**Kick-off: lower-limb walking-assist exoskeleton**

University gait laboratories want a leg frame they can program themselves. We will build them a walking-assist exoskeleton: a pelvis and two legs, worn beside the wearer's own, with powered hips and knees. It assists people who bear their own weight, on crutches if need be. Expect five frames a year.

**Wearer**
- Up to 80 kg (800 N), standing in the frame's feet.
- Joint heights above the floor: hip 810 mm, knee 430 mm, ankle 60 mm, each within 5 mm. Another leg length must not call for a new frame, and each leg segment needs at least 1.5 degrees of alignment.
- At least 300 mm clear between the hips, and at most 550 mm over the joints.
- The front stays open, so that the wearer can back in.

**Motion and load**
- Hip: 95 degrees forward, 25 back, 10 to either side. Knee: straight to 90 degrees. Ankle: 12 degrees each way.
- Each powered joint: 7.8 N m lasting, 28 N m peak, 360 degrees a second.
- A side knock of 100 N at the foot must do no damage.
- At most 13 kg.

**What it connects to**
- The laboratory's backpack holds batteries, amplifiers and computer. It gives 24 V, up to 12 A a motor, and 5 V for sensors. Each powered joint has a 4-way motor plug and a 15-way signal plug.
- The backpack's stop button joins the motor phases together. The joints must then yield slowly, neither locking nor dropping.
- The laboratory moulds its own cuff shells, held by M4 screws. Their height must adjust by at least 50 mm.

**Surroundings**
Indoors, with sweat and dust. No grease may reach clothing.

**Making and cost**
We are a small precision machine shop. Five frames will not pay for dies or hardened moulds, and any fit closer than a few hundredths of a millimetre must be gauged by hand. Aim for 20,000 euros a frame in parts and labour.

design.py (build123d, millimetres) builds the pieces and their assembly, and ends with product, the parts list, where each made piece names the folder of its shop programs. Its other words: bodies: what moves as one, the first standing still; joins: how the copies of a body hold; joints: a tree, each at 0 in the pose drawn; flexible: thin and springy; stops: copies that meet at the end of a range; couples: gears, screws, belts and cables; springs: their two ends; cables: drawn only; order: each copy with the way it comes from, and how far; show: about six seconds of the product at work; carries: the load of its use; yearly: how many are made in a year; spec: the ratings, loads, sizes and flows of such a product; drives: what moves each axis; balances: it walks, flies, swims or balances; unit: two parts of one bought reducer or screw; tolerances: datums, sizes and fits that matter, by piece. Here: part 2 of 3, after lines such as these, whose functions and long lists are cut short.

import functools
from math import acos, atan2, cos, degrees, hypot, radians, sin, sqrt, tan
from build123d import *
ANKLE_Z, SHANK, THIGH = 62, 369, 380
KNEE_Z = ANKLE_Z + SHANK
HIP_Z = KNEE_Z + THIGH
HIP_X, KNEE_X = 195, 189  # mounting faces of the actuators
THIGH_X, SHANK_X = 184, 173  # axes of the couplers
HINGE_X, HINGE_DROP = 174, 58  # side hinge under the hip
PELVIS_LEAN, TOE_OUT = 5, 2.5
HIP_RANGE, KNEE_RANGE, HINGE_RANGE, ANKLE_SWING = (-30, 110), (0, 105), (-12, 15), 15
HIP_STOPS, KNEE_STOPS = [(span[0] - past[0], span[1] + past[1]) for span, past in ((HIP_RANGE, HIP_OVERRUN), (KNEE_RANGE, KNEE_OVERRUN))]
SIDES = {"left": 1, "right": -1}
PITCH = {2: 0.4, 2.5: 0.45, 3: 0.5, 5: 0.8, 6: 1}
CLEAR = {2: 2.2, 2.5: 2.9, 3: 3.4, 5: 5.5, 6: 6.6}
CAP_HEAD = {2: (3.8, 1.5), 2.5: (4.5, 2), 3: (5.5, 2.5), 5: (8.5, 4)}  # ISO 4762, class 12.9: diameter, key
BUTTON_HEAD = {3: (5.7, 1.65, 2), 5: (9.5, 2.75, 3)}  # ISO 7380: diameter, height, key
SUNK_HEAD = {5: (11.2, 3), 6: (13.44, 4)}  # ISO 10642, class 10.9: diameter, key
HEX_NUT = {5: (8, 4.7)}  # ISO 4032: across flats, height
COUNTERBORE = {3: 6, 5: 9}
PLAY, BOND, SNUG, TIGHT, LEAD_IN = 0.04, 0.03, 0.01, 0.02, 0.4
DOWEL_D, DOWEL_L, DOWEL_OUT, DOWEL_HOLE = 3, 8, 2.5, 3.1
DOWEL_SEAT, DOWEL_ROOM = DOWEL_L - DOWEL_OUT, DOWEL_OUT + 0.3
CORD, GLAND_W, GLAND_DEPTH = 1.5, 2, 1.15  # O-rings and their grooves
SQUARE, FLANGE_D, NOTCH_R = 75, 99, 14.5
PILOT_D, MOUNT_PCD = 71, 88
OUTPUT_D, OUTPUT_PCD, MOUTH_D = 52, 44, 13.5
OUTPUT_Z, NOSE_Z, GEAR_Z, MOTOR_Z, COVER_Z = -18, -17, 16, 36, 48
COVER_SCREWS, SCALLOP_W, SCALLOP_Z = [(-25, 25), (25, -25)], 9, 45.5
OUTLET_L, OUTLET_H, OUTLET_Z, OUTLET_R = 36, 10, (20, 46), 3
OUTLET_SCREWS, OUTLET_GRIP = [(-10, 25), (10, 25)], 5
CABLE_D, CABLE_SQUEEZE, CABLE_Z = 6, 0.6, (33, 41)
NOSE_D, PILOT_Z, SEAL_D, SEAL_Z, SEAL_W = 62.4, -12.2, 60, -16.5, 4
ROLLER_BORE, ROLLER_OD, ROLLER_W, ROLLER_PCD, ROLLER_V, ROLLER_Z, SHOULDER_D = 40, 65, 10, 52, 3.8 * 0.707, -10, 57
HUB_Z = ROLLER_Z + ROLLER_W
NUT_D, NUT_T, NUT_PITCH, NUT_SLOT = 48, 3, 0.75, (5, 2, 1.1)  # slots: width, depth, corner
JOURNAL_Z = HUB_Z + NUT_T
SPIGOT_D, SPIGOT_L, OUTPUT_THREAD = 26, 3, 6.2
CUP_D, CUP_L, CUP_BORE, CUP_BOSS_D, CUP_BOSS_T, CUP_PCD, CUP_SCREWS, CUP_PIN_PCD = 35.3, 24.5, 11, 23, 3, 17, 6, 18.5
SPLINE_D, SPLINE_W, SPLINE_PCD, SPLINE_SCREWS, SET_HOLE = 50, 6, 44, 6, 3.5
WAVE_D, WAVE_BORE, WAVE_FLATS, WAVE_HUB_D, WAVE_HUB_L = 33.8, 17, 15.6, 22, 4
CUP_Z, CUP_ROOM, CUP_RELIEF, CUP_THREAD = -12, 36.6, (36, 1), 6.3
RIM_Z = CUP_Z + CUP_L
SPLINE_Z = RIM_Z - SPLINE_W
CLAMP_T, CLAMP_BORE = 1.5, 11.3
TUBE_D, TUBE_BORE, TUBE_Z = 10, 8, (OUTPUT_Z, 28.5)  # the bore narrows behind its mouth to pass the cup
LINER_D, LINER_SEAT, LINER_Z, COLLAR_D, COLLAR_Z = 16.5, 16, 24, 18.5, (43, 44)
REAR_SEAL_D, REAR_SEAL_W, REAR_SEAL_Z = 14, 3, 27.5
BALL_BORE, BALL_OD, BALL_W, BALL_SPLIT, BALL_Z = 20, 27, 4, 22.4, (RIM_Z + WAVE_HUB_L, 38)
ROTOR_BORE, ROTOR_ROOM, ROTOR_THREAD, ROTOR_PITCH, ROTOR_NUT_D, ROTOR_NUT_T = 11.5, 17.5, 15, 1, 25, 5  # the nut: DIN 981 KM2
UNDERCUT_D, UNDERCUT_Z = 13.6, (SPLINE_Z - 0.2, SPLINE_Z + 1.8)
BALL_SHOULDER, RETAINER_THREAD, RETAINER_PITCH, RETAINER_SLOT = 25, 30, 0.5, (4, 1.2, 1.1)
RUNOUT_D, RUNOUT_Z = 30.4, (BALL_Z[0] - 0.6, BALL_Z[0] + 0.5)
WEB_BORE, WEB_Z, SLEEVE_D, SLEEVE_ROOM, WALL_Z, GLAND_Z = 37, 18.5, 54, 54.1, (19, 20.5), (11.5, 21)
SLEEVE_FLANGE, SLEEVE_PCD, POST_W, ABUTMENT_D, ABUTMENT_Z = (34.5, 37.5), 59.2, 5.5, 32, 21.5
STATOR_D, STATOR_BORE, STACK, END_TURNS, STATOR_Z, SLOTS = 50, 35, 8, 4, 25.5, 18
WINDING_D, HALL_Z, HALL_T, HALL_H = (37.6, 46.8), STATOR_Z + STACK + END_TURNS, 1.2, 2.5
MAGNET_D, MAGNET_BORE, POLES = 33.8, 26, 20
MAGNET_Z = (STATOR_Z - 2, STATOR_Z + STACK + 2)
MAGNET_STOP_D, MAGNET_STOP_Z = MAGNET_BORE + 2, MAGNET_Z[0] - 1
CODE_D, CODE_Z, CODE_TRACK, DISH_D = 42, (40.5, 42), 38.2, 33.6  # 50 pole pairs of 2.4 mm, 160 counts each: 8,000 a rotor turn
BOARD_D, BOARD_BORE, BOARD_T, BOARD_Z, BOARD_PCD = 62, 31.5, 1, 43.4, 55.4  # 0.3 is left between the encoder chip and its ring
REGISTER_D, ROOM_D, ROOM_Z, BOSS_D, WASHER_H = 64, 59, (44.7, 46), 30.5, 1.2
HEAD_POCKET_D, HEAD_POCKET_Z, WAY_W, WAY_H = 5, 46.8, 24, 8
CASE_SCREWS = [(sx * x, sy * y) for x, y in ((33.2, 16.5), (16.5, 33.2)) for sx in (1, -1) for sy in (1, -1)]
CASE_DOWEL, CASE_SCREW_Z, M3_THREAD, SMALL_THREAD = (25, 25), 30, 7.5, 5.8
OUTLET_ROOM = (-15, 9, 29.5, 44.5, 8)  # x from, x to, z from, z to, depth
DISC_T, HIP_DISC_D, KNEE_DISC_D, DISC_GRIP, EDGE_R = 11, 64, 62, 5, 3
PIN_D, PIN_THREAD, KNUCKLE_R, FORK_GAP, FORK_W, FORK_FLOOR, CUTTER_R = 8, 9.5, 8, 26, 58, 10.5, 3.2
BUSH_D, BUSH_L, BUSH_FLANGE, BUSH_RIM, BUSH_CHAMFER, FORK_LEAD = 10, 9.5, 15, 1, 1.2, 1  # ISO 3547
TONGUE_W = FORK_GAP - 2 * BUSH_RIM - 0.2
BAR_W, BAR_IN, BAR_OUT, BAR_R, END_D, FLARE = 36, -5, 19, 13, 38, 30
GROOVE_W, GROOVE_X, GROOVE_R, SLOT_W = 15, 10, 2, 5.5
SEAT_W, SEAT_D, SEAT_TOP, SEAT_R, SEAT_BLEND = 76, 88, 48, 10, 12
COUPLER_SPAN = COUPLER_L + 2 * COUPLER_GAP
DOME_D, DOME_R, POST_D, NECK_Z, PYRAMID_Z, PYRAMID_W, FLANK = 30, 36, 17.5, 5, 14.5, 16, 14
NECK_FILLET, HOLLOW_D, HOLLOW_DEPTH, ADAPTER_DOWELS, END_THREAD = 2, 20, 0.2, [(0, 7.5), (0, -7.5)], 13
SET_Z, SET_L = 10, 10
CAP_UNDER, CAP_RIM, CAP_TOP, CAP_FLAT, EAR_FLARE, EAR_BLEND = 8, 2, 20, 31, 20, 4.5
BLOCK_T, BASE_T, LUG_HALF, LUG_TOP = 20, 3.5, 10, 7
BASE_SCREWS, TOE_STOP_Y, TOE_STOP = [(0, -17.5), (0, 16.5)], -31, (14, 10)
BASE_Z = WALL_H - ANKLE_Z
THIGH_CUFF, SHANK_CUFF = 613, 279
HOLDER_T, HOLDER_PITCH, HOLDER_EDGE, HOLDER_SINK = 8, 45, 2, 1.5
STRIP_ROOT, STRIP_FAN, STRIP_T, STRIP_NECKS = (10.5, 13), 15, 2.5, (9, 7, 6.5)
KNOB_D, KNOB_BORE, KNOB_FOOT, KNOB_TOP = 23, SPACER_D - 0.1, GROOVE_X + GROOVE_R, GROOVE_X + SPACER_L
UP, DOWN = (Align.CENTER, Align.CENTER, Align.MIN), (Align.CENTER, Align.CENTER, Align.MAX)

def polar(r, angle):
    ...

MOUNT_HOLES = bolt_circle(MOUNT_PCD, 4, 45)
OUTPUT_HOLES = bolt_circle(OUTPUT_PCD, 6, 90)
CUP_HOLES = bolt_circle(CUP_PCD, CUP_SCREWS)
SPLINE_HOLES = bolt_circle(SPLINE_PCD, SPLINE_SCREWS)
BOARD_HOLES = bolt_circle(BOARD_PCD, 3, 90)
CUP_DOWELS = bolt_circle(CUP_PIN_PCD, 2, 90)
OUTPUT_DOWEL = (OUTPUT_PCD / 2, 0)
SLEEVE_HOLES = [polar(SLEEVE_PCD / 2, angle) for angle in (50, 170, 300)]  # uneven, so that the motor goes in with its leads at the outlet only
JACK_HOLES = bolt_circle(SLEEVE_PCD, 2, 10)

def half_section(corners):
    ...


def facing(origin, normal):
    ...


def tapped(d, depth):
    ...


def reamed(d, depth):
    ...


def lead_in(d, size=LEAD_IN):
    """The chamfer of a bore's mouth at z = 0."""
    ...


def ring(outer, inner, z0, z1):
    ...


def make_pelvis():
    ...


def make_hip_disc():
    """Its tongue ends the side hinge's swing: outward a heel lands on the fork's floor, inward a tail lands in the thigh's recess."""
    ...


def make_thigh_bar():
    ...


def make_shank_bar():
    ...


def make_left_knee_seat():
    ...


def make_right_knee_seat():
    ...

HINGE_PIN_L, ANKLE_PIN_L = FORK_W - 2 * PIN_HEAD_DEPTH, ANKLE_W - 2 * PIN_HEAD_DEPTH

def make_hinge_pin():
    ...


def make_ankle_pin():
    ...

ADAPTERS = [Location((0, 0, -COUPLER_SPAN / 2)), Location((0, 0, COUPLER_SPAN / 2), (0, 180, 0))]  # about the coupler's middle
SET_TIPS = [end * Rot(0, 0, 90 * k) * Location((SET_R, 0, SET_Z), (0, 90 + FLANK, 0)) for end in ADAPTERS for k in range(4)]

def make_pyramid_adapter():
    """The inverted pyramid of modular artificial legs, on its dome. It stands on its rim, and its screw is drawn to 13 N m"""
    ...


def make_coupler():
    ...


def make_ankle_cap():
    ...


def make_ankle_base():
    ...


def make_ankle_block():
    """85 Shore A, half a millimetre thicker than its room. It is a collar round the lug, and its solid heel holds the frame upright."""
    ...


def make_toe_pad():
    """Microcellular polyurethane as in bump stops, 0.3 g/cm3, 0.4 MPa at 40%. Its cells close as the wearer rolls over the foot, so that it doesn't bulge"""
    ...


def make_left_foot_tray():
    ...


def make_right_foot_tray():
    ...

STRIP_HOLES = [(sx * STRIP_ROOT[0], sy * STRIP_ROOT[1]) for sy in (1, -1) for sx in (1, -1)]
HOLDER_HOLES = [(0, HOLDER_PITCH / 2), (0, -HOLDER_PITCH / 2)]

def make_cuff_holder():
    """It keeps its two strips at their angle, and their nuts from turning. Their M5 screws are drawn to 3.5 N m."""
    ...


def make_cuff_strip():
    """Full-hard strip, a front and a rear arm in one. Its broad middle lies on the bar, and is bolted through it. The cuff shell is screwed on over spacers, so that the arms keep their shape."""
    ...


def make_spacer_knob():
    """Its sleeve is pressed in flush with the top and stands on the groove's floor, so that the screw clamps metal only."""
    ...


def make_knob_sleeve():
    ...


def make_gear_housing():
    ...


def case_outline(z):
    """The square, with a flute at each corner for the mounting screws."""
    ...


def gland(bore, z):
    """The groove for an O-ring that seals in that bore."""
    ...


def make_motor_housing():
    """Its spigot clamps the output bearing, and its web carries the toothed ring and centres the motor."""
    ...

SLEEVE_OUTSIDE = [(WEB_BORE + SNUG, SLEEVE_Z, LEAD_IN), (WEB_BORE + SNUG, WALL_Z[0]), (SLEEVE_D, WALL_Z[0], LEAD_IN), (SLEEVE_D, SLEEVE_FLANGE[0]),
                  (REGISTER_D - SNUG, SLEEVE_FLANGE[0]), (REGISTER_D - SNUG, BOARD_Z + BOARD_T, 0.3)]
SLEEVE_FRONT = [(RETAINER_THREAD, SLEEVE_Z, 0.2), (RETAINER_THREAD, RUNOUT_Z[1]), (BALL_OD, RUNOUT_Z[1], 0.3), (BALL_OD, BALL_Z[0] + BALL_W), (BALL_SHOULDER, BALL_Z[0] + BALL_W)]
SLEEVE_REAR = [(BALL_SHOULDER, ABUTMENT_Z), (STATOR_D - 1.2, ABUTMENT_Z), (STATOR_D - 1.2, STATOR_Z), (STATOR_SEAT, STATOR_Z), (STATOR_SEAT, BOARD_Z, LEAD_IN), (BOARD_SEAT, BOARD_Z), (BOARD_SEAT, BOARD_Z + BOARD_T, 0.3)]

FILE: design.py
def make_stator_sleeve():
    """It makes a cartridge of the motor, which goes into the meshed gear last. Its pilot is a light press fit, so that the wave generator has no play to the toothed ring:
    it slips into the housing warmed to 60 C, and two of its screws jack it out. Three posts cradle the encoder board."""
    with BuildPart() as sleeve:
        revolve(half_section(SLEEVE_OUTSIDE + (SLEEVE_FRONT + SLEEVE_REAR)[::-1]), Axis.Z)
        add(ring(RUNOUT_D, BALL_OD, *RUNOUT_Z), mode=Mode.SUBTRACT)
        add(ring(SLEEVE_REAR[1][0], ABUTMENT_D, WALL_Z[1], ABUTMENT_Z), mode=Mode.SUBTRACT)  # room under the windings
        add(gland(SLEEVE_ROOM, GLAND_Z[1]), mode=Mode.SUBTRACT)
        with BuildSketch(Plane.XY.offset(SLEEVE_FLANGE[1])):
            Circle(SQUARE / 2)
            with PolarLocations(BOARD_PCD / 2, len(BOARD_HOLES), 90):
                Rectangle(REGISTER_D - STATOR_D, POST_W, mode=Mode.SUBTRACT)
        extrude(amount=COVER_Z - MOTOR_Z, mode=Mode.SUBTRACT)
        with Locations(*SLEEVE_HOLES):
            Hole(CLEAR[2.5] / 2)
        with Locations(*JACK_HOLES):
            Hole(2.5 / 2)
        with Locations(*[(x, y, BOARD_Z) for x, y in BOARD_HOLES]):
            add(tapped(2, SMALL_THREAD), mode=Mode.SUBTRACT)
    return sleeve.part


WASHER_Z = BALL_Z[1] + BALL_W + WASHER_H
COVER_INSIDE = [(0, MOTOR_Z), (REGISTER_D + 2 * LEAD_IN, MOTOR_Z), (REGISTER_D, MOTOR_Z + LEAD_IN), (REGISTER_D, ROOM_Z[0]), (ROOM_D, ROOM_Z[0]), (ROOM_D, ROOM_Z[1]), (BOSS_D, ROOM_Z[1]),
                (BOSS_D, BALL_Z[1]), (BALL_OD, BALL_Z[1], LEAD_IN), (BALL_OD, WASHER_Z), (COLLAR_D + 0.5, WASHER_Z), (COLLAR_D + 0.5, COLLAR_Z[1]), (LINER_SEAT, COLLAR_Z[1], LEAD_IN),
                (LINER_SEAT, COVER_Z), (0, COVER_Z)]


def make_encoder_cover():
    with BuildPart() as cover:
        extrude(case_outline(MOTOR_Z), COVER_Z - MOTOR_Z)
        fillet(cover.faces().sort_by(Axis.Z)[-1].edges(), 1)
        revolve(half_section(COVER_INSIDE), Axis.Z, mode=Mode.SUBTRACT)
        with Locations(*[(x, y, HEAD_POCKET_Z) for x, y in BOARD_HOLES]):
            Cylinder(HEAD_POCKET_D / 2, HEAD_POCKET_Z - BOARD_Z, align=DOWN, mode=Mode.SUBTRACT)
        with BuildSketch(Plane.XY.offset(SCALLOP_Z)):
            for x, y in COVER_SCREWS:
                SlotCenterPoint((1.2 * x, 1.2 * y), (x, y), SCALLOP_W)
        extrude(amount=COVER_Z - SCALLOP_Z, mode=Mode.SUBTRACT)
        with Locations(*COVER_SCREWS):
            Hole(CLEAR[3] / 2, COVER_Z)
        with Locations((0, -SQUARE / 2, MOTOR_Z)):  # the wires' way to the outlet
            Box(WAY_W, 20, WAY_H, align=UP, mode=Mode.SUBTRACT)
    return cover.part


def make_cable_clamp():
    """A saddle that grips both leads against the housing and covers their cores."""
    x0, x1, z0, z1, depth = OUTLET_ROOM
    face = Plane.XZ.offset(SQUARE / 2)
    with BuildPart() as outlet:
        with BuildSketch(face):
            with Locations((0, sum(OUTLET_Z) / 2)):
                RectangleRounded(OUTLET_L, OUTLET_Z[1] - OUTLET_Z[0], OUTLET_R)
        extrude(amount=OUTLET_H)
        fillet(outlet.faces().sort_by(Axis.Y)[0].edges(), 2)
        with BuildSketch(face):
            with Locations(((x0 + x1) / 2, (z0 + z1) / 2)):
                RectangleRounded(x1 - x0, z1 - z0, 2.2)
        extrude(amount=depth, mode=Mode.SUBTRACT)
        with BuildSketch(face):
            with Locations(*[(OUTLET_L / 2, z) for z in CABLE_Z]):
                Rectangle(OUTLET_L, CABLE_D)
        extrude(amount=CABLE_D - CABLE_SQUEEZE, mode=Mode.SUBTRACT)
        with Locations(face.offset(OUTLET_H)):
            with Locations(*OUTLET_SCREWS):
                CounterBoreHole(CLEAR[3] / 2, COUNTERBORE[3] / 2, OUTLET_H - OUTLET_GRIP)
    return outlet.part


OUTPUT_OUTSIDE = [(SPIGOT_D - 2 * SNUG, OUTPUT_Z - SPIGOT_L, LEAD_IN), (SPIGOT_D - 2 * SNUG, OUTPUT_Z), (OUTPUT_D, OUTPUT_Z, LEAD_IN), (OUTPUT_D, ROLLER_Z - 2), (OUTPUT_D - 1.6, ROLLER_Z),
                  (ROLLER_BORE, ROLLER_Z), (ROLLER_BORE, JOURNAL_Z, 0.5)]
OUTPUT_INSIDE = [(TUBE_BORE, OUTPUT_Z - SPIGOT_L), (TUBE_BORE, TUBE_Z[0]), (CUP_BORE - TIGHT, TUBE_Z[0]), (CUP_BORE - TIGHT, CUP_Z, LEAD_IN), (CUP_ROOM, CUP_Z), (CUP_ROOM, JOURNAL_Z, 0.3)]
TUBE_OUTSIDE = [(CUP_BORE, TUBE_Z[0], 0.5), (CUP_BORE, CUP_Z + CUP_BOSS_T + CLAMP_T), (TUBE_D, CUP_Z + CUP_BOSS_T + CLAMP_T + 1), (TUBE_D, TUBE_Z[1] - 1.2), (TUBE_D - 1, TUBE_Z[1])]
TUBE_INSIDE = [(TUBE_BORE, z) for z in TUBE_Z]
LINER_OUTSIDE = [(LINER_D, LINER_Z, 0.3), (LINER_D, COLLAR_Z[0]), *[(COLLAR_D, z) for z in COLLAR_Z], (LINER_SEAT + 2 * TIGHT, COLLAR_Z[1]), (LINER_SEAT + 2 * TIGHT, COVER_Z, 0.3)]
LINER_INSIDE = [(REAR_SEAL_D, LINER_Z, LEAD_IN), (REAR_SEAL_D, REAR_SEAL_Z), (TUBE_D + 0.5, REAR_SEAL_Z), (TUBE_D + 0.5, TUBE_Z[1]), (MOUTH_D, TUBE_Z[1] + 1), (MOUTH_D, COVER_Z, LEAD_IN)]


def make_output_flange():
    with BuildPart() as flange:
        revolve(half_section(OUTPUT_OUTSIDE + OUTPUT_INSIDE[::-1]), Axis.Z)
        add(ring(CUP_RELIEF[0], CUP_BOSS_D, CUP_Z - CUP_RELIEF[1], CUP_Z), mode=Mode.SUBTRACT)  # room for the cup's diaphragm to flex
        with Locations(*[(x, y, OUTPUT_Z) for x, y in OUTPUT_HOLES]):
            Cylinder(5 / 2, OUTPUT_THREAD, align=UP, mode=Mode.SUBTRACT)
            Cylinder((5 - PITCH[5]) / 2, OUTPUT_THREAD + 1.6 * PITCH[5], align=UP, mode=Mode.SUBTRACT)
        with Locations(*[(x, y, CUP_Z) for x, y in CUP_HOLES]):
            add(tapped(3, CUP_THREAD), mode=Mode.SUBTRACT)
        with Locations(facing((*OUTPUT_DOWEL, OUTPUT_Z), (0, 0, -1)), *[(x, y, CUP_Z) for x, y in CUP_DOWELS]):
            add(reamed(DOWEL_D, DOWEL_SEAT), mode=Mode.SUBTRACT)
    return flange.part


def slotted_nut(thread, rim, height, width, depth, corner):
    """A ring nut that bears on z = 0, with four slots for its socket in the rim that has no thread."""
    with BuildPart() as nut:
        revolve(half_section([(thread, 0), (rim, 0), (rim, height, 0.3), (thread, height)]), Axis.Z)
        with BuildSketch():
            with PolarLocations(rim / 2, 4):
                RectangleRounded(2 * depth, width, corner)
        extrude(amount=height, mode=Mode.SUBTRACT)
    return nut.part


def make_bearing_nut():
    """Drawn to 60 N m with thread lock, it clamps the output bearing's inner ring whatever its width."""
    return slotted_nut(ROLLER_BORE, NUT_D, NUT_T, *NUT_SLOT)


def make_bearing_retainer():
    """Drawn to 5 N m with thread lock, it clamps the front rotor bearing's outer ring on the sleeve's shoulder: that bearing takes the gear's thrust both ways."""
    return slotted_nut(RETAINER_THREAD, BALL_SHOULDER, NUT_T, *RETAINER_SLOT)


def make_hollow_shaft():
    """It lines the bore, centres the cup and turns with the output."""
    with BuildPart() as tube:
        revolve(half_section(TUBE_OUTSIDE + TUBE_INSIDE[::-1]), Axis.Z)
    return tube.part


def make_bore_liner():
    """The bore's mouth. It reaches into the rotor, and holds the seal on the hollow shaft's end."""
    with BuildPart() as liner:
        revolve(half_section(LINER_OUTSIDE + LINER_INSIDE[::-1]), Axis.Z)
    return liner.part


def make_clamp_ring():
    """The washer between the cup's boss and its screws; it keeps the dowels in."""
    with BuildPart() as clamp:
        with BuildSketch():
            Circle(CUP_BOSS_D / 2)
            Circle(CLAMP_BORE / 2, mode=Mode.SUBTRACT)
            with Locations(*CUP_HOLES):
                Circle(CLEAR[3] / 2, mode=Mode.SUBTRACT)
        extrude(amount=CLAMP_T)
    return clamp.part


ROTOR_Z, FLATS_Z = (SPLINE_Z - ROTOR_NUT_T - 0.5, BALL_Z[1] + BALL_W), BALL_Z[0] + 0.3
ROTOR_OUTSIDE = [(ROTOR_THREAD, ROTOR_Z[0], 0.7), (ROTOR_THREAD, UNDERCUT_Z[1]), (WAVE_BORE, UNDERCUT_Z[1], 0.3), (WAVE_BORE, FLATS_Z), (BALL_BORE, FLATS_Z, 0.3), (BALL_BORE, BALL_Z[0] + BALL_W),
                 (BALL_SPLIT, BALL_Z[0] + BALL_W), (BALL_SPLIT, MAGNET_STOP_Z), (MAGNET_STOP_D, MAGNET_STOP_Z), (MAGNET_STOP_D, MAGNET_Z[0]), (MAGNET_BORE - BOND, MAGNET_Z[0]),
                 (MAGNET_BORE - BOND, MAGNET_Z[1], LEAD_IN), (BALL_BORE + SNUG, MAGNET_Z[1]), (BALL_BORE + SNUG, ROTOR_Z[1], LEAD_IN)]
ROTOR_INSIDE = [(ROTOR_BORE, ROTOR_Z[0]), (ROTOR_BORE, LINER_Z - 0.5 - 0.3 * (ROTOR_ROOM - ROTOR_BORE)), (ROTOR_ROOM, LINER_Z - 0.5), (ROTOR_ROOM, ROTOR_Z[1])]


def make_rotor_shaft():
    """One nut clamps wave generator and front bearing against its shoulder."""
    with BuildPart() as shaft:
        revolve(half_section(ROTOR_OUTSIDE + ROTOR_INSIDE[::-1]), Axis.Z)
        add(ring(WAVE_BORE, UNDERCUT_D, *UNDERCUT_Z), mode=Mode.SUBTRACT)
        with Locations(*[(0, s * (WAVE_FLATS / 2 + 1), FLATS_Z) for s in (1, -1)]):  # two flats drive the wave generator
            Box(WAVE_BORE, 2, FLATS_Z - SPLINE_Z, align=DOWN, mode=Mode.SUBTRACT)
    return shaft.part


def make_encoder_board():
    with BuildPart() as board:
        with BuildSketch():
            Circle(BOARD_D / 2)
            Circle(BOARD_BORE / 2, mode=Mode.SUBTRACT)
            with Locations(*BOARD_HOLES):
                Circle(CLEAR[2] / 2, mode=Mode.SUBTRACT)
        extrude(amount=BOARD_T)
    return board.part


# ---- Actuator: bought pieces
def make_circular_spline():
    """202 fine teeth, drawn as a smooth bore"""
    with BuildPart() as spline:
        revolve(half_section([(CUP_D + 0.3, SPLINE_Z), (SPLINE_D, SPLINE_Z, 0.5), (SPLINE_D, RIM_Z, 0.5), (CUP_D + 0.3, RIM_Z)]), Axis.Z)
        with Locations(*SPLINE_HOLES):
            Hole(SET_HOLE / 2)
    return spline.part


def make_flexspline():
    """A cup with 200 teeth, drawn smooth and round"""
    with BuildPart() as cup:
        revolve(half_section([(CUP_BORE, CUP_Z), (CUP_BOSS_D, CUP_Z), (CUP_BOSS_D, CUP_Z + 0.2), (CUP_D - 0.4, CUP_Z + 0.2, 1.5), (CUP_D - 0.4, SPLINE_Z - 0.4), (CUP_D, SPLINE_Z), (CUP_D, RIM_Z),
                              (WAVE_D + 0.2, RIM_Z), (WAVE_D + 0.2, CUP_Z + 0.6, 1.3), (CUP_BOSS_D, CUP_Z + 0.6), (CUP_BOSS_D, CUP_Z + CUP_BOSS_T), (CUP_BORE, CUP_Z + CUP_BOSS_T)]), Axis.Z)
        with Locations(*CUP_HOLES):
            Hole(SET_HOLE / 2)
        with BuildSketch(Plane.XY.offset(CUP_Z)):  # the dowels take the torque in radial slots, and leave the centring to the bore
            with Locations(*CUP_DOWELS):
                SlotOverall(DOWEL_D + 0.3, DOWEL_D + PLAY, rotation=90)
        extrude(amount=CUP_BOSS_T, mode=Mode.SUBTRACT)
    return cup.part


def make_wave_generator():
    """An oval cam in a thin ball bearing, drawn round and in one"""
    race, ball = 14.6, 2.5
    with BuildPart() as plug:
        revolve(half_section([(0, SPLINE_Z), (WAVE_D, SPLINE_Z, 0.3), (WAVE_D, RIM_Z - 0.3), (WAVE_HUB_D, RIM_Z - 0.3), (WAVE_HUB_D, BALL_Z[0]), (0, BALL_Z[0])]), Axis.Z)
        with BuildSketch(Plane.XY.offset(SPLINE_Z)):
            Circle(WAVE_BORE / 2)
            Rectangle(WAVE_D, WAVE_FLATS + 3 * PLAY, mode=Mode.INTERSECT)
        extrude(amount=SPLINE_W + WAVE_HUB_L, mode=Mode.SUBTRACT)
        add(Pos(0, 0, BALL_Z[0]) * lead_in(WAVE_BORE), mode=Mode.SUBTRACT)
        add(ring(2 * race + 2, 2 * race - 2, SPLINE_Z, SPLINE_Z + 2.8), mode=Mode.SUBTRACT)
        with Locations((0, 0, SPLINE_Z + SPLINE_W / 2)):
            with PolarLocations(race, 23):
                Sphere(ball / 2)
    return plug.part


def make_rotor_nut():
    return slotted_nut(ROTOR_THREAD, ROTOR_NUT_D, ROTOR_NUT_T, 4, 2, 0.3)


def make_output_bearing_outer_ring():
    mid, gap = ROLLER_W / 2, ROLLER_PCD + 0.5
    with BuildPart() as outer:
        revolve(half_section([(gap, 0), (ROLLER_OD, 0, 0.5), (ROLLER_OD, ROLLER_W, 0.5), (gap, ROLLER_W), (gap, mid + ROLLER_V), (gap + 2 * ROLLER_V, mid), (gap, mid - ROLLER_V)]), Axis.Z)
        add(ring(ROLLER_OD + 0.8, ROLLER_OD - 0.8, mid - 0.2, mid + 0.2), mode=Mode.SUBTRACT)  # the seam of the split ring
    return outer.part


def make_output_bearing_inner_ring():
    """The crossed rollers are drawn as one ridge"""
    mid, gap = ROLLER_W / 2, ROLLER_PCD - 0.5
    with BuildPart() as inner:
        revolve(half_section([(ROLLER_BORE, 0, 0.5), (gap, 0), (gap, mid - ROLLER_V), (ROLLER_PCD, mid - ROLLER_V), (ROLLER_PCD + 2 * ROLLER_V, mid), (ROLLER_PCD, mid + ROLLER_V),
                              (gap, mid + ROLLER_V), (gap, ROLLER_W), (ROLLER_BORE, ROLLER_W, 0.5)]), Axis.Z)
    return inner.part


def lip_seal(shaft, bore, width):
    """Its back lies on z = 0, and its lip points up, to the grease."""
    step = (bore - shaft) / 10
    with BuildPart() as seal:
        revolve(half_section([(bore, 0), (bore, width, 0.3), (bore - 3 * step, width), (bore - 3 * step, 1), (shaft + 4 * step, 1), (shaft + 2.5 * step, width - 0.3), (shaft, width - 1.2), (shaft + 2 * step, 0)]), Axis.Z)
    return seal.part


def make_output_seal():
    return lip_seal(OUTPUT_D, SEAL_D, SEAL_W)


def make_rear_seal():
    return lip_seal(TUBE_D, REAR_SEAL_D, REAR_SEAL_W)


def make_o_ring(bore):
    """As it lies stretched in its groove."""
    with BuildPart() as seal:
        Torus((bore - GLAND_DEPTH) / 2, CORD / 2)
    return seal.part


def ball_track(d):
    return [(d, 0), (d, 1), (d + 2, BALL_W / 2), (d, BALL_W - 1), (d, BALL_W)]


def make_rotor_bearing_outer_ring():
    with BuildPart() as outer:
        revolve(half_section([(BALL_OD, 0, 0.3), *ball_track(BALL_SPLIT + 0.1), (BALL_OD, BALL_W, 0.3)]), Axis.Z)
    return outer.part


def make_rotor_bearing_inner_ring():
    """The balls are drawn as one ridge"""
    with BuildPart() as inner:
        revolve(half_section([(BALL_BORE, 0, 0.3), *ball_track(BALL_SPLIT), (BALL_BORE, BALL_W, 0.3)]), Axis.Z)
    return inner.part


def make_motor_stator():
    with BuildPart() as stack:
        revolve(half_section([(STATOR_BORE, STATOR_Z), (STATOR_D, STATOR_Z, 0.25), (STATOR_D, STATOR_Z + STACK), (STATOR_BORE, STATOR_Z + STACK)]), Axis.Z)
        with Locations((0, 0, STATOR_Z)):
            with PolarLocations(STATOR_BORE / 2, SLOTS):
                Box(2.4, 1.2, STACK, align=UP, mode=Mode.SUBTRACT)
    return stack.part


def make_motor_windings():
    """Only the end turns are drawn"""
    inner, outer = WINDING_D
    with BuildPart() as windings:
        for root, end in ((STATOR_Z, STATOR_Z - END_TURNS), (STATOR_Z + STACK, STATOR_Z + STACK + END_TURNS)):
            revolve(half_section([(inner, root), (outer, root), (outer, end, 1.2), (inner, end, 1.2)]), Axis.Z)
            with Locations((0, 0, end)):
                with PolarLocations((inner + outer) / 4, SLOTS):
                    Box(outer - inner, 0.8, 1.5 * END_TURNS, mode=Mode.SUBTRACT)
    return windings.part


def make_motor_hall_board():
    """Three sensors reach down beside the magnets, 120 electrical degrees apart."""
    middle = sum(WINDING_D) / 4
    with BuildPart() as board:
        add(ring(2 * middle + 4, STATOR_BORE + 0.8, HALL_Z, HALL_Z + HALL_T))
        split(bisect_by=Plane.ZX)
        with Locations((0, 0, HALL_Z + 1)):
            with PolarLocations(STATOR_BORE / 2 + 0.65, 3, 90 - 240 / POLES, 720 / POLES):
                Box(1, 2.8, END_TURNS + 0.8, align=DOWN)
        with Locations((0, middle, HALL_Z)):
            with GridLocations(1.4, 0, 5, 1):
                Box(1.2, 1.2, HALL_H, align=UP)
    return board.part


def make_motor_rotor():
    with BuildPart() as rotor:
        add(ring(MAGNET_D, MAGNET_BORE, *MAGNET_Z))
        chamfer(rotor.edges().filter_by(GeomType.CIRCLE).group_by(SortBy.RADIUS)[0], 0.3)
        with Locations((0, 0, MAGNET_Z[0])):
            with PolarLocations(MAGNET_D / 2, POLES):
                Box(4.3, 0.5, STACK + 4, align=UP, mode=Mode.SUBTRACT)
    return rotor.part


def make_encoder_ring():
    """Dished round the rear bearing's boss."""
    floor = MAGNET_Z[1] + 0.5
    with BuildPart() as code:
        revolve(half_section([(BALL_BORE - TIGHT, MAGNET_Z[1], 0.3), (MAGNET_BORE - 1, MAGNET_Z[1]), (MAGNET_BORE - 1, floor), (DISH_D, floor), (DISH_D, CODE_Z[0]), *[(CODE_D, z) for z in CODE_Z],
                              (DISH_D - 2, CODE_Z[1]), (DISH_D - 2, floor + 1.2), (BALL_SPLIT, floor + 1.2), (BALL_SPLIT, BALL_Z[1]), (BALL_BORE - TIGHT, BALL_Z[1])]), Axis.Z)
    return code.part


def make_wave_washer():
    """It clings in the cover's bore, and preloads both rotor bearings with 60 N; its three waves give 60 N a millimetre."""
    sheet = 0.4
    wave = (WASHER_H - sheet) / 2
    rims = [Edge.make_spline([(*polar(d / 2, a), wave + wave * cos(radians(3 * a))) for a in range(0, 360, 10)], periodic=True) for d in (BALL_OD - 3.8, BALL_OD)]
    with BuildPart() as washer:
        extrude(Face.make_surface_from_curves(*rims), amount=sheet, dir=(0, 0, 1))
    return washer.part


PLUG_PITCH, PLUG_L = 4.2, 24


def plug(columns, rows):
    """A keyed, latching crimp housing; the cores enter at z = 0."""
    with BuildPart() as body:
        Box(columns * PLUG_PITCH + 1.2, rows * PLUG_PITCH + 1.2, PLUG_L, align=UP)
        with Locations((0, 0, PLUG_L)):
            Box(columns * PLUG_PITCH + 3.4, rows * PLUG_PITCH + 3.4, 11, align=DOWN)
            with Locations((0, rows * PLUG_PITCH / 2 + 2.4, -3)):
                Box(3.4, 1.6, 3, align=DOWN)
            with GridLocations(PLUG_PITCH, PLUG_PITCH, columns, rows):
                Box(3.6, 3.6, 10, align=DOWN, mode=Mode.SUBTRACT)
        with Locations((0, 0, 6)):
            Box(columns * PLUG_PITCH + 8, 4, 6, align=UP)
    return body.part


def make_motor_plug():
    return plug(2, 2)


def make_encoder_plug():
    return plug(5, 3)


# ---- Standard parts
def make_bush():
    with BuildPart() as bush:
        revolve(half_section([(PIN_D, BUSH_RIM, 0.5), (BUSH_FLANGE, BUSH_RIM), (BUSH_FLANGE, 0), (BUSH_D, 0, 0.6), (BUSH_D, BUSH_RIM - BUSH_L, 0.3), (PIN_D, BUSH_RIM - BUSH_L)]), Axis.Z)
    return bush.part


def screw(d, length, head, key):
    """head: its outline from the shank to the top."""
    top = head[-1][1]
    with BuildPart() as part:
        revolve(half_section([(0, -length), (d, -length, 0.1 * d), *head, (0, top)]), Axis.Z)
        with BuildSketch(Plane.XY.offset(top)):
            RegularPolygon(key / 2, 6, major_radius=False)
        extrude(amount=-0.4 * d, mode=Mode.SUBTRACT)
    return part.part


@functools.cache
def make_cap_screw(d, length):
    across, key = CAP_HEAD[d]
    return screw(d, length, [(d, 0), (across, 0), (across, d, 0.08 * d)], key)


@functools.cache
def make_button_screw(d, length):
    across, high, key = BUTTON_HEAD[d]
    return screw(d, length, [(d, 0), (across, 0), (across, 0.15 * high), (0.8 * across, 0.65 * high), (0.45 * across, high)], key)


@functools.cache
def make_sunk_screw(d, length):
    across, key = SUNK_HEAD[d]
    return screw(d, length, [(d, (d - across) / 2), (across, 0)], key)


def make_set_screw():
    return screw(6, SET_L, [(6, 0)], 3)


def make_dowel(d, length):
    with BuildPart() as pin:
        revolve(half_section([(0, 0), (d, 0, 0.1 * d), (d, length, 0.1 * d), (0, length)]), Axis.Z)
    return pin.part


def make_hex_nut(d):
    across, high = HEX_NUT[d]
    with BuildPart() as nut:
        with BuildSketch():
            RegularPolygon(across / 2, 6, major_radius=False)
        extrude(amount=high)
        revolve(half_section([(d, 0), (across + 2, 0, 1.1), (across + 2, high, 1.1), (d, high)]), Axis.Z, mode=Mode.INTERSECT)
    return nut.part


# ---- Places. Copies count left before right; actuators, couplers and cuffs count left upper, left lower, right upper, right lower.
PELVIS = Location((0, 0, HIP_Z), (PELVIS_LEAN, 0, 0))
AXES = [(side, joint) for side in SIDES for joint in ("hip", "knee")]
OUTPUTS = [Plane((s * x, 0, z), x_dir=(0, s, 0), z_dir=(s, 0, 0)).location for s in SIDES.values() for x, z in ((HIP_X, HIP_Z), (KNEE_X, KNEE_Z))]
LEANS = (PELVIS_LEAN, 0, -PELVIS_LEAN, 0)
CASES = [at * Rot(0, 0, lean + turn) for at, lean, turn in zip(OUTPUTS, LEANS, (0, 0, 180, -90))]  # each with its leads at the rear
FLIP = Rot(0, 180, 0)


def legs(x, z, turn=180):
    return [Location((x, 0, z)), Location((-x, 0, z), (0, 0, turn))]


def spots(frames, points, z, turn=Location()):
    return [frame * Pos(x, y, z) * turn for frame in frames for x, y in points]


def ends(axes, width):
    return [axis * turn * Pos(0, 0, width / 2) for axis in axes for turn in (Location(), FLIP)]


def copies(piece, places):
    return [place * piece for place in places]


ANKLES = legs(SHANK_X, ANKLE_Z, 0)
HINGE_AXES = [at * Rot(90, 0, 0) for at in legs(HINGE_X, HIP_Z - HINGE_DROP, 0)]
ANKLE_AXES = [at * Rot(0, 90, 0) for at in legs(SHANK_X, ANKLE_Z)]
COUPLERS = [Location((s * x, 0, z + COUPLER_SPAN / 2)) for s in SIDES.values() for x, z in ((THIGH_X, KNEE_Z + SEAT_TOP), (SHANK_X, ANKLE_Z + CAP_TOP))]
PYRAMIDS = [at * end for at in COUPLERS for end in ADAPTERS]
CUFFS = [Plane((s * (x + BAR_IN), 0, z), x_dir=(0, -s, 0), z_dir=(-s, 0, 0)).location for s in SIDES.values() for x, z in ((THIGH_X, THIGH_CUFF), (SHANK_X, SHANK_CUFF))]
STRIPS = [cuff * Rot(0, 0, turn) for cuff in CUFFS for turn in (0, 180)]
SET_SCREWS = [c * tip * Pos(0, 0, SET_L) for c in COUPLERS for tip in SET_TIPS]

# The free run of each actuator's motor lead and encoder lead, to the end of its sheath
LEADS = [([(226, 78, 767), (216, 130, 758), (196, 170, 764), (170, 197, 778)], [(238, 64, 769), (248, 101, 750), (268, 140, 711), (290, 180, 662)]),
         ([(224, 53, 378), (232, 79, 331), (248, 107, 288), (270, 147, 257)], [(233, 42, 376), (244, 54, 338), (260, 68, 292), (280, 93, 248)]),
         ([(-228, 58, 842), (-228, 88, 800), (-226, 88, 735), (-221, 62, 680)], [(-236, 62, 843), (-236, 100, 790), (-238, 104, 712), (-242, 86, 660)]),
         ([(-222, 58, 360), (-222, 58, 305), (-222, 28, 265), (-222, -10, 239)], [(-230, 68, 355), (-230, 74, 290), (-230, 52, 238), (-230, 18, 214)])]
BARE = 22  # cores between sheath and plug


def heading(run):
    return (Vector(run[-1]) - Vector(run[-2])).normalized()


MOTOR_PLUGS, ENCODER_PLUGS = [[Plane(Vector(run[-1]) + heading(run) * BARE, x_dir=heading(run).cross(Vector(1, 0, 0)), z_dir=heading(run)).location for run in runs] for runs in zip(*LEADS)]

if __name__ == "__main__":
    assembly = Compound(children=[
        PELVIS * make_pelvis(),  # Pelvis-1
        *copies(make_hip_disc(), legs(HIP_X + OUTPUT_Z, HIP_Z)),  # Hip disc
        *copies(make_thigh_bar(), legs(THIGH_X, HIP_Z - HINGE_DROP)),  # Thigh bar
        Location((THIGH_X, 0, KNEE_Z)) * make_left_knee_seat(),  # Left knee seat-1
        Location((-THIGH_X, 0, KNEE_Z), (0, 0, 180)) * make_right_knee_seat(),  # Right knee seat-1
        *copies(make_shank_bar(), legs(SHANK_X, KNEE_Z)),  # Shank bar
        *copies(make_hinge_pin(), [at * Pos(0, 0, -HINGE_PIN_L / 2) for at in HINGE_AXES]),  # Hinge pin

        *copies(make_ankle_pin(), [at * Pos(0, 0, -ANKLE_PIN_L / 2) for at in ANKLE_AXES]),  # Ankle pin
        *copies(make_bush(), ends(HINGE_AXES + ANKLE_AXES, TONGUE_W)),  # Bush
        *copies(make_button_screw(5, 8), ends(HINGE_AXES, HINGE_PIN_L) + ends(ANKLE_AXES, ANKLE_PIN_L)),  # Pin screw with thread lock
        *copies(make_coupler(), COUPLERS),  # Coupler
        *copies(make_pyramid_adapter(), PYRAMIDS),  # Pyramid adapter
        *copies(make_sunk_screw(6, 25), spots(PYRAMIDS, [(0, 0)], PYRAMID_Z)),  # Adapter screw with thread lock
        *copies(make_dowel(DOWEL_D, DOWEL_L), spots(PYRAMIDS, ADAPTER_DOWELS, -DOWEL_SEAT)),  # Adapter dowel
        *copies(make_set_screw(), SET_SCREWS),  # Set screw with thread lock
        *copies(make_ankle_cap(), ANKLES),  # Ankle cap
        *copies(make_ankle_block(), spots(ANKLES, [(0, 0)], BASE_Z + BASE_T)),  # Ankle block
        *copies(make_toe_pad(), spots(ANKLES, [(0, 0)], BASE_Z + BASE_T)),  # Toe pad
        *copies(make_ankle_base(), ANKLES),  # Ankle base
        *copies(make_sunk_screw(5, 16), spots(ANKLES, BASE_SCREWS, BASE_Z + BASE_T)),  # Base screw with thread lock
        Location((SHANK_X, 0, 0), (0, 0, TOE_OUT)) * make_left_foot_tray(),  # Left foot tray-1
        Location((-SHANK_X, 0, 0), (0, 0, -TOE_OUT)) * make_right_foot_tray(),  # Right foot tray-1
        *copies(make_cuff_holder(), spots(CUFFS, [(0, 0)], STRIP_T)),  # Cuff holder
        *copies(make_cuff_strip(), STRIPS),  # Cuff strip
        *copies(make_button_screw(3, 8), spots(CUFFS, STRIP_HOLES, STRIP_T + HOLDER_T - HOLDER_SINK)),  # Strip screw with thread lock
        *copies(make_hex_nut(5), spots(CUFFS, HOLDER_HOLES, STRIP_T)),  # Holder nut
        *copies(make_cap_screw(5, 25), spots(CUFFS[1:], HOLDER_HOLES, BAR_IN - GROOVE_X, FLIP)),  # Holder screw
        *copies(make_spacer_knob(), spots(CUFFS[:1], HOLDER_HOLES, BAR_IN, FLIP)),  # Spacer knob
        *copies(make_knob_sleeve(), spots(CUFFS[:1], HOLDER_HOLES, BAR_IN - GROOVE_X, FLIP)),  # Knob sleeve
        *copies(make_cap_screw(5, 45), spots(CUFFS[:1], HOLDER_HOLES, BAR_IN - KNOB_TOP, FLIP)),  # Knob screw
        *copies(make_gear_housing(), CASES),  # Gear housing
        *copies(make_motor_housing(), CASES),  # Motor housing
        *copies(make_stator_sleeve(), CASES),  # Stator sleeve
        *copies(make_encoder_cover(), CASES),  # Encoder cover
        *copies(make_bore_liner(), CASES),  # Bore liner
        *copies(make_cable_clamp(), CASES),  # Cable clamp
        *copies(make_output_flange(), OUTPUTS),  # Output flange
        *copies(make_hollow_shaft(), OUTPUTS),  # Hollow shaft
        *copies(make_bearing_nut(), spots(OUTPUTS, [(0, 0)], HUB_Z)),  # Bearing nut
        *copies(make_bearing_retainer(), spots(CASES, [(0, 0)], BALL_Z[0], FLIP)),  # Bearing retainer
        *copies(make_clamp_ring(), spots(OUTPUTS, [(0, 0)], CUP_Z + CUP_BOSS_T)),  # Clamp ring
        *copies(make_rotor_shaft(), CASES),  # Rotor shaft
        *copies(make_encoder_board(), spots(CASES, [(0, 0)], BOARD_Z + BOARD_T, FLIP)),  # Encoder board
        *copies(make_circular_spline(), CASES),  # Circular spline
        *copies(make_flexspline(), OUTPUTS),  # Flexspline
        *copies(make_wave_generator(), CASES),  # Wave generator
        *copies(make_output_bearing_outer_ring(), spots(CASES, [(0, 0)], ROLLER_Z)),  # Output bearing outer ring
        *copies(make_output_bearing_inner_ring(), spots(OUTPUTS, [(0, 0)], ROLLER_Z)),  # Output bearing inner ring
        *copies(make_output_seal(), spots(CASES, [(0, 0)], SEAL_Z)),  # Output seal
        *copies(make_rear_seal(), spots(CASES, [(0, 0)], REAR_SEAL_Z, FLIP)),  # Rear seal
        *copies(make_o_ring(ROLLER_OD), spots(CASES, [(0, 0)], GLAND_Z[0] + GLAND_W / 2)),  # Housing O-ring
        *copies(make_o_ring(SLEEVE_ROOM), spots(CASES, [(0, 0)], GLAND_Z[1] + GLAND_W / 2)),  # Sleeve O-ring
        *copies(make_rotor_nut(), spots(CASES, [(0, 0)], SPLINE_Z, FLIP)),  # Rotor nut with thread lock
        *copies(make_rotor_bearing_outer_ring(), [at * Pos(0, 0, z) for at in CASES for z in BALL_Z]),  # Rotor bearing outer ring
        *copies(make_rotor_bearing_inner_ring(), [at * Pos(0, 0, z) for at in CASES for z in BALL_Z]),  # Rotor bearing inner ring
        *copies(make_wave_washer(), spots(CASES, [(0, 0)], BALL_Z[1] + BALL_W)),  # Wave washer
        *copies(make_motor_stator(), CASES),  # Motor stator
        *copies(make_motor_windings(), CASES),  # Motor windings
        *copies(make_motor_hall_board(), CASES),  # Motor Hall board
        *copies(make_motor_rotor(), CASES),  # Motor rotor
        *copies(make_encoder_ring(), CASES),  # Encoder ring
        *copies(make_cap_screw(2.5, 8), spots(CASES, SLEEVE_HOLES, SLEEVE_FLANGE[1])),  # Sleeve screw with thread lock
        *copies(make_cap_screw(2, 6), spots(CASES, BOARD_HOLES, BOARD_Z + BOARD_T)),  # Board screw with thread lock
        *copies(make_cap_screw(3, 10), spots(OUTPUTS, CUP_HOLES, CUP_Z + CUP_BOSS_T + CLAMP_T)),  # Cup screw with thread lock
        *copies(make_cap_screw(3, 12), spots(CASES, SPLINE_HOLES, SPLINE_Z, FLIP)),  # Spline screw with thread lock
        *copies(make_cap_screw(3, 20), spots(CASES, CASE_SCREWS, CASE_SCREW_Z)),  # Case screw with thread lock
        *copies(make_button_screw(3, 16), spots(CASES, COVER_SCREWS, SCALLOP_Z)),  # Cover screw
        *copies(make_cap_screw(3, 10), [at * facing((x, -SQUARE / 2 - OUTLET_GRIP, z), (0, -1, 0)) for at in CASES for x, z in OUTLET_SCREWS]),  # Clamp screw
        *copies(make_cap_screw(5, 30), spots(CASES, MOUNT_HOLES, GEAR_Z)),  # Mounting screw with thread lock
        *copies(make_cap_screw(5, 10), spots(OUTPUTS, OUTPUT_HOLES, OUTPUT_Z - DISC_GRIP, FLIP)),  # Output screw with thread lock
        *copies(make_dowel(DOWEL_D, DOWEL_L), spots(OUTPUTS, CUP_DOWELS, CUP_Z - DOWEL_SEAT)),  # Cup dowel
        *copies(make_dowel(DOWEL_D, DOWEL_L), spots(OUTPUTS, [OUTPUT_DOWEL], OUTPUT_Z - DOWEL_OUT)),  # Output dowel
        *copies(make_dowel(DOWEL_D, DOWEL_L), spots(CASES, [CASE_DOWEL], GEAR_Z - DOWEL_SEAT)),  # Case dowel
        *copies(make_motor_plug(), MOTOR_PLUGS),  # Motor plug
        *copies(make_encoder_plug(), ENCODER_PLUGS),  # Encoder plug
    ])


# ---- The product
def one(piece, k):
    return f"{piece}-{k + 1}"


def some(piece, k, count):
    """The k-th set of so many copies."""
    return [one(piece, k * count + n) for n in range(count)]


def locked(screw_name):
    return screw_name + " with thread lock"


def way(frame, local=(0, 0, 1)):
    return list((frame * Pos(*local)).position - frame.position)


def put(names, frame=None, side=1, travel=60):
    step = {"put": [names] if isinstance(names, str) else names}
    return step if frame is None else {**step, "from": way(frame, (0, 0, side)), "travel": travel}


def group(name, steps):
    return {"group": name, "steps": steps}


def built(name, frame, side, steps):
    """A group that is built aside and then put in."""
    return [group(name, steps), put("@" + name, frame, side)]


def members(steps):
    return [name for step in steps for name in (members(step["steps"]) if "group" in step else step["put"]) if name[0] != "@"]


def actuator_steps(k):
    at = CASES[k]
    bearing = [[one("Rotor bearing outer ring", n), one("Rotor bearing inner ring", n)] for n in (2 * k, 2 * k + 1)]
    below = at * Rot(90, 0, 0)
    return [
        put(one("Gear housing", k)),
        put(one("Case dowel", k), at),
        put(one("Output seal", k), at, -1),
        put([one("Output bearing outer ring", k), one("Output bearing inner ring", k)], at),
        *built(f"output {k + 1}", at, -1, [
            put(one("Output flange", k)),
            put(one("Hollow shaft", k), at),
            put(one("Output dowel", k), at, -1)]),
        put(one("Bearing nut", k), at),
        put(one("Flexspline", k), at),
        put(some("Cup dowel", k, 2), at),
        put(one("Clamp ring", k), at),
        put(some(locked("Cup screw"), k, CUP_SCREWS), at),
        # The toothed ring goes over the slack cup, with its mesh in view through the web
        *built(f"ring {k + 1}", at, 1, [
            put(one("Motor housing", k)),
            put(one("Housing O-ring", k), at, -1),
            put(one("Circular spline", k), at, -1),
            put(some(locked("Spline screw"), k, SPLINE_SCREWS), at, -1)]),
        put(some(locked("Case screw"), k, len(CASE_SCREWS)), at),
        # The greased wave generator goes in last, while the rotor is turned by its free end
        *built(f"motor {k + 1}", at, 1, [
            put(one("Stator sleeve", k)),
            put(one("Sleeve O-ring", k), at, -1),
            put([one(piece, k) for piece in ("Motor stator", "Motor windings", "Motor Hall board")], at),
            put(bearing[0], at, -1),
            put(one("Bearing retainer", k), at, -1),
            *built(f"rotor {k + 1}", at, 1, [put(one("Rotor shaft", k)), put(one("Motor rotor", k), at), put(one("Encoder ring", k), at), put(bearing[1], at)]),
            put(one("Wave generator", k), at, -1),
            put(one(locked("Rotor nut"), k), at, -1)]),
        put(some(locked("Sleeve screw"), k, 3), at),
        put(one("Encoder board", k), at),
        put(some(locked("Board screw"), k, 3), at),
        *built(f"cover {k + 1}", at, 1, [put(one("Encoder cover", k)), *[put(one(piece, k), at, -1) for piece in ("Bore liner", "Rear seal", "Wave washer")]]),
        put(some("Cover screw", k, 2), at),
        put(one("Cable clamp", k), below),
        put(some("Clamp screw", k, 2), below)]


def mounting_steps(k):
    return [group(f"actuator {k + 1}", actuator_steps(k)), put(f"@actuator {k + 1}", CASES[k]), put(some(locked("Mounting screw"), k, 4), CASES[k], travel=80)]


def output_parts(k):
    return [*[one(piece, k) for piece in ("Output flange", "Output dowel", "Hollow shaft", "Output bearing inner ring", "Bearing nut", "Clamp ring", "Flexspline")],
            *some("Cup dowel", k, 2), *some(locked("Cup screw"), k, CUP_SCREWS), *some(locked("Output screw"), k, 6)]


def rotor_parts(k):
    return [*[one(piece, k) for piece in ("Rotor shaft", "Motor rotor", "Wave generator", locked("Rotor nut"), "Encoder ring")], *some("Rotor bearing inner ring", k, 2)]


def case_parts(k):
    return [name for name in members(mounting_steps(k)) if name not in output_parts(k) + rotor_parts(k)] + [one("Motor plug", k), one("Encoder plug", k)]


def adapter_steps(n):
    return [put(names, PYRAMIDS[n]) for names in (some("Adapter dowel", n, 2), one("Pyramid adapter", n), one(locked("Adapter screw"), n))]


def set_screw_steps(n):
    return [put(one(locked("Set screw"), m), SET_SCREWS[m], travel=20) for m in range(4 * n, 4 * n + 4)]


def coupler_steps(k):
    """A coupler on the piece below it."""
    return [*adapter_steps(2 * k), put(one("Coupler", k), COUPLERS[k]), *set_screw_steps(2 * k)]


def knob_steps(n):
    return built(f"knob {n + 1}", CUFFS[0], -1, [put(one("Spacer knob", n)), put(one("Knob sleeve", n), CUFFS[0], 1, 30)])


def cuff_steps(k):
    at = CUFFS[k]
    holder = [put(one("Cuff holder", k)), *[put(some(piece, k, 2), at, -1, 30) for piece in ("Holder nut", "Cuff strip")], put(some(locked("Strip screw"), k, 4), at, 1, 30)]
    knobs, screws = ([], some("Holder screw", k - 1, 2)) if k else (knob_steps(0) + knob_steps(1), some("Knob screw", 0, 2))
    return [group(f"cuff {k + 1}", holder), put(f"@cuff {k + 1}", at), *knobs, put(screws, at, -1)]


def pair_steps(piece, n, axis):
    return [put(name, axis, side, 20) for name, side in zip(some(piece, n, 2), (1, -1))]


def disc_steps(leg):
    return [put(one("Hip disc", leg)), *pair_steps("Bush", leg, HINGE_AXES[leg])]


def thigh_steps(leg):
    return [put(one("Thigh bar", leg)), *adapter_steps(4 * leg + 1), *cuff_steps(2 * leg)]


def hinge_steps(leg):
    return [put(one("Hinge pin", leg), HINGE_AXES[leg], travel=80), *pair_steps(locked("Pin screw"), leg, HINGE_AXES[leg])]


KNEE_SEATS = ["Left knee seat-1", "Right knee seat-1"]


def knee_steps(leg):
    return [put(KNEE_SEATS[leg]), *coupler_steps(2 * leg), *mounting_steps(2 * leg + 1)]


def shank_steps(leg):
    return [put(one("Shank bar", leg)), *adapter_steps(4 * leg + 3), *cuff_steps(2 * leg + 1)]


def foot_steps(leg):
    at = ANKLES[leg]
    return [put(("Left foot tray-1", "Right foot tray-1")[leg]),
            group(f"ankle base {leg + 1}", [put(one("Ankle base", leg)), *pair_steps("Bush", 2 + leg, ANKLE_AXES[leg])]), put(f"@ankle base {leg + 1}", at),
            put(some(locked("Base screw"), leg, 2), at), put(one("Ankle block", leg), at), put(one("Toe pad", leg), at)]


def ankle_steps(leg):
    return [put(one("Ankle cap", leg), ANKLES[leg]), put(one("Ankle pin", leg), ANKLE_AXES[leg]), *pair_steps(locked("Pin screw"), 2 + leg, ANKLE_AXES[leg]), *coupler_steps(2 * leg + 1)]


def leg_steps(leg, side):
    hip, knee = 2 * leg, 2 * leg + 1
    return [
        *mounting_steps(hip),
        group(f"{side} disc", disc_steps(leg)), put(f"@{side} disc", OUTPUTS[hip], -1, 30), put(some(locked("Output screw"), hip, 6), OUTPUTS[hip], -1, 30),
        group(f"{side} thigh", thigh_steps(leg)), put(f"@{side} thigh", COUPLERS[hip], -1), *hinge_steps(leg),
        group(f"{side} knee", knee_steps(leg)), put(f"@{side} knee", COUPLERS[hip], -1), *set_screw_steps(4 * leg + 1),
        group(f"{side} shank", shank_steps(leg)), put(f"@{side} shank", OUTPUTS[knee], -1), put(some(locked("Output screw"), knee, 6), OUTPUTS[knee], -1, 30),
        group(f"{side} foot", foot_steps(leg) + ankle_steps(leg)), put(f"@{side} foot", COUPLERS[knee], -1), *set_screw_steps(4 * leg + 3),
        *[put(one(piece, k), places[k], travel=20) for k in (hip, knee) for piece, places in (("Motor plug", MOTOR_PLUGS), ("Encoder plug", ENCODER_PLUGS))]]


def leg_bodies(leg, side):
    hip, knee = 2 * leg, 2 * leg + 1
    return {
        f"{side} hip link": members(disc_steps(leg)) + output_parts(hip),
        f"{side} thigh": members(thigh_steps(leg) + hinge_steps(leg) + coupler_steps(hip) + set_screw_steps(4 * leg + 1)) + [KNEE_SEATS[leg]] + case_parts(knee),
        f"{side} shank": members(shank_steps(leg) + ankle_steps(leg) + set_screw_steps(4 * leg + 3)) + output_parts(knee),
        f"{side} foot": members(foot_steps(leg)),
        f"{side} hip rotor": rotor_parts(hip),
        f"{side} knee rotor": rotor_parts(knee)}


RANGES = {"hip": list(HIP_RANGE), "knee": list(KNEE_RANGE), "side hinge": list(HINGE_RANGE), "ankle": [-ANKLE_SWING, ANKLE_SWING]}


def leg_joints(leg, side):
    s = SIDES[side]
    hip = {"type": "hinge", "on": "pelvis", "at": [s * (HIP_X + ROLLER_Z + ROLLER_W / 2), 0, HIP_Z], "axis": [-1, 0, 0]}
    knee = {"type": "hinge", "on": f"{side} thigh", "at": [s * (KNEE_X + ROLLER_Z + ROLLER_W / 2), 0, KNEE_Z], "axis": [1, 0, 0]}
    return [
        {"name": f"{side} hip", **hip, "moves": f"{side} hip link", "range": RANGES["hip"]},
        {"name": f"{side} side hinge", "type": "hinge", "on": f"{side} hip link", "moves": f"{side} thigh", "at": [s * HINGE_X, 0, HIP_Z - HINGE_DROP], "axis": [0, -s, 0],
         "range": RANGES["side hinge"], "after": {f"{side} hip": 30},  # right inward, the foot passes ahead of the other
         "holds_by": "load", "lifted": True},  # nothing holds it: it swings with the wearer's leg
        {"name": f"{side} knee", **knee, "moves": f"{side} shank", "range": RANGES["knee"]},
        {"name": f"{side} ankle", "type": "hinge", "on": f"{side} shank", "moves": f"{side} foot", "at": [s * SHANK_X, 0, ANKLE_Z], "axis": [-1, 0, 0],
         "range": RANGES["ankle"], "holds_by": [one("Ankle block", leg), one("Ankle cap", leg)], "lifted": True},
        {"name": f"{side} hip rotor", **hip, "moves": f"{side} hip rotor"},
        {"name": f"{side} knee rotor", **knee, "moves": f"{side} knee rotor"}]


def leg_stops(leg, side):
    meet = {"hip": (HIP_STOPS, one("Hip disc", leg), "Pelvis-1"), "knee": (KNEE_STOPS, one("Shank bar", leg), KNEE_SEATS[leg]),
            "side hinge": (HINGE_RANGE, one("Hip disc", leg), one("Thigh bar", leg)), "ankle": (RANGES["ankle"], one("Ankle cap", leg), one("Ankle base", leg))}
    return [{"joint": f"{side} {joint}", "at": end, "between": pair} for joint, (span, *pair) in meet.items() for end in span]


def actuator_joins(k):
    pairs = [("Output seal", "Gear housing", "press"), ("Case dowel", "Gear housing", "press"), ("Hollow shaft", "Output flange", "press"), ("Output dowel", "Output flange", "press"),
             ("Motor stator", "Stator sleeve", "glue"), ("Motor rotor", "Rotor shaft", "glue"), ("Encoder ring", "Rotor shaft", "press"),
             ("Stator sleeve", "Motor housing", "press"), ("Bore liner", "Encoder cover", "press"), ("Rear seal", "Bore liner", "press")]
    return [*[[one(a, k), one(b, k), how] for a, b, how in pairs],
            *[[name, one("Output flange", k), "press"] for name in some("Cup dowel", k, 2)],
            [one("Rotor bearing inner ring", 2 * k + 1), one("Rotor shaft", k), "press"]]


def leg_joins(leg):
    hosts = [KNEE_SEATS[leg], *[one(piece, leg) for piece in ("Thigh bar", "Ankle cap", "Shank bar")]]
    return [*[[name, one(host, leg), "press"] for host, n in (("Hip disc", leg), ("Ankle base", 2 + leg)) for name in some("Bush", n, 2)],
            *[[name, host, "press"] for n, host in enumerate(hosts, 4 * leg) for name in some("Adapter dowel", n, 2)],
            [one("Toe pad", leg), one("Ankle base", leg), "glue"]]


def actuator_cables(k):
    side, joint = AXES[k]
    body, at = "pelvis" if joint == "hip" else f"{side} thigh", CASES[k]
    lane, sheath = -(SQUARE + CABLE_D - CABLE_SQUEEZE) / 2, OUTLET_ROOM[1]

    def point(frame, place, direction):
        return [body, list((frame * Pos(*place)).position), way(frame, direction)]

    def cable(d, colour, through):
        return {"d": d, "finish": f"{colour} rubber", "through": through}

    cables = []
    for z, run, end in zip(CABLE_Z, LEADS[k], (MOTOR_PLUGS[k], ENCODER_PLUGS[k])):
        start = [point(at, (x, lane, z), (1, 0, 0)) for x in (sheath, OUTLET_L / 2 + 1)]
        line = [Vector(p) for p in (start[-1][1], *run)]
        free = [[body, list(p), list((after - before).normalized())] for before, p, after in zip(line, line[1:], line[2:])]
        cables.append(cable(CABLE_D, "black", [*start, *free, point(end, (0, 0, -BARE), (0, 0, 1))]))
        for colour, (u, v) in (("red", (-1, 1)), ("white", (1, 1)), ("black", (1, -1)), ("green", (-1, -1))):
            cables.append(cable(1.6, colour, [point(end, (u, v, -BARE), (0, 0, 1)), point(end, (u * PLUG_PITCH / 2, v * PLUG_PITCH / 2, 0), (0, 0, 1))]))
    for n, colour in enumerate(("red", "white", "black")):
        x = -6.5 - 2 * n
        cables.append(cable(1.4, colour, [point(at, (sheath, lane + 1.5 - 1.5 * n, CABLE_Z[0]), (-1, 0, 0)), point(at, (x + 6, lane - 1.5 * n, MOTOR_Z + 1), (-0.9, 0, 0.4)),
                                          point(at, (x, -REGISTER_D / 2 - 1, MOTOR_Z + 2.6), (0, 1, 0)), point(at, (x, -sqrt((sum(WINDING_D) / 4) ** 2 - x**2), HALL_Z + 0.3), (0, 1, -0.2))]))
    cables.append(cable(2.2, "grey", [point(at, (sheath, lane, CABLE_Z[1]), (-1, 0, 0)), point(at, (0, 1 - BOARD_D / 2, BOARD_Z - 1.2), (0, 1, 0))]))
    hall_r, hall_z = STATOR_D / 2 - 1.2, HALL_Z + HALL_T + 1
    cables.append(cable(1.6, "blue", [point(at, (sheath, lane, CABLE_Z[1] - 2), (-1, 0, 0)), point(at, (2.5, -REGISTER_D / 2 - 1, HALL_Z + 1.3), (0, 1, 0)),
                                      *[point(at, (*polar(hall_r, a), hall_z), (*polar(1, a + 90), 0)) for a in range(-66, 60, 30)],
                                      point(at, (3.4, sum(WINDING_D) / 4 + 0.6, hall_z - 0.2), (-1, 0, 0))]))
    return cables


GAIT = [(22, 5, -3, 0), (12, 16, 4, 0), (-3, 5, 8, 0), (-16, 14, 9, 0), (4, 58, -6, 2), (30, 44, 0, 2)]  # hip, knee, ankle and side hinge through one stride
STAND, HIGH_STEP = (0, 0, 0, 0), (75, 90, 5, 10)


def pose(left, right, seconds):
    return {"move": {f"{side} {joint}": angle for side, angles in zip(SIDES, (left, right)) for joint, angle in zip(("hip", "knee", "ankle", "side hinge"), angles)}, "seconds": seconds}


def made(name, material, finish, **words):
    return {name: {"folder": name.lower().replace(" ", "_"), "material": material, "finish": finish, **words}}


def thread(male, d, pitch, first, last):
    return [{"male": male, "d": d, "pitch": pitch, "from": [0, 0, first], "to": [0, 0, last]}]


def bought(name, material, finish, grams):
    return {"bought": name, "material": material, "finish": finish, "grams": grams}


def standard(name, finish="zinc steel"):
    return {"bought": name, "finish": finish}


def fits(face, seats, shoulders=(), holes=(), about=Plane.XY):
    """Seats about a plane's Z as (diameter, z, size) or (diameter, z, size, zone of position), and shoulders as (diameter, z); the face and the first seat are the datums."""
    def at(d, z):
        return list(about.from_local_coords((0, d / 2, z)))

    features = [{"at": at(d, z), "size": size, "ra": 0.8, **({"position": zone[0]} if zone else {})} for d, z, size, *zone in seats]
    features += [{"at": at(d, z), "place": 0.03} for d, z in shoulders]
    return {"general": "ISO 2768-mK", "datums": [at(*face), features[0]["at"]], "features": [*features, *holes]}


def bores(d, size, zone, points, z, about=Plane.XY):
    """Holes along a plane's Z."""
    return [{"at": list(about.from_local_coords((x, y, z))), "d": d, "size": size, "position": zone} for x, y in points]


FINE, TRUE, REAMED, NEAR, DRILLED = 0.005, 0.02, 0.03, 0.05, 0.07  # zones of position: gauged and cut again in one chucking, turned, reamed, rechucked, drilled


def adapter_fits(z):
    return bores(DOWEL_D, "H7", NEAR, ADAPTER_DOWELS, z)


def seat_fits(x, more=(), holes=()):
    """A ring on whose face at x an actuator lies."""
    return fits((PILOT_D + 3, x), [(PILOT_D, x - 5, "H7"), *more], holes=holes, about=Plane.YZ)


def link_fits(x, holes):
    """A link whose face at x lies on an actuator's output."""
    return fits((SPIGOT_D + 6, x), [(SPIGOT_D, x - 2, "H7")], holes=bores(DOWEL_HOLE, "H11", DRILLED, [OUTPUT_DOWEL], x - 1, Plane.YZ) + holes, about=Plane.YZ)


REDUCER = "strain wave reducer, cup component set 14 with dowel slots and a rigid wave generator of bore 17, 100 to 1, 7.8 N m"
MOTOR = "frameless torque motor 50 x 8, bore 26, 0.25 N m, Hall sensors, 24 V, 6000 rpm"  # wound for 0.033 N m an ampere
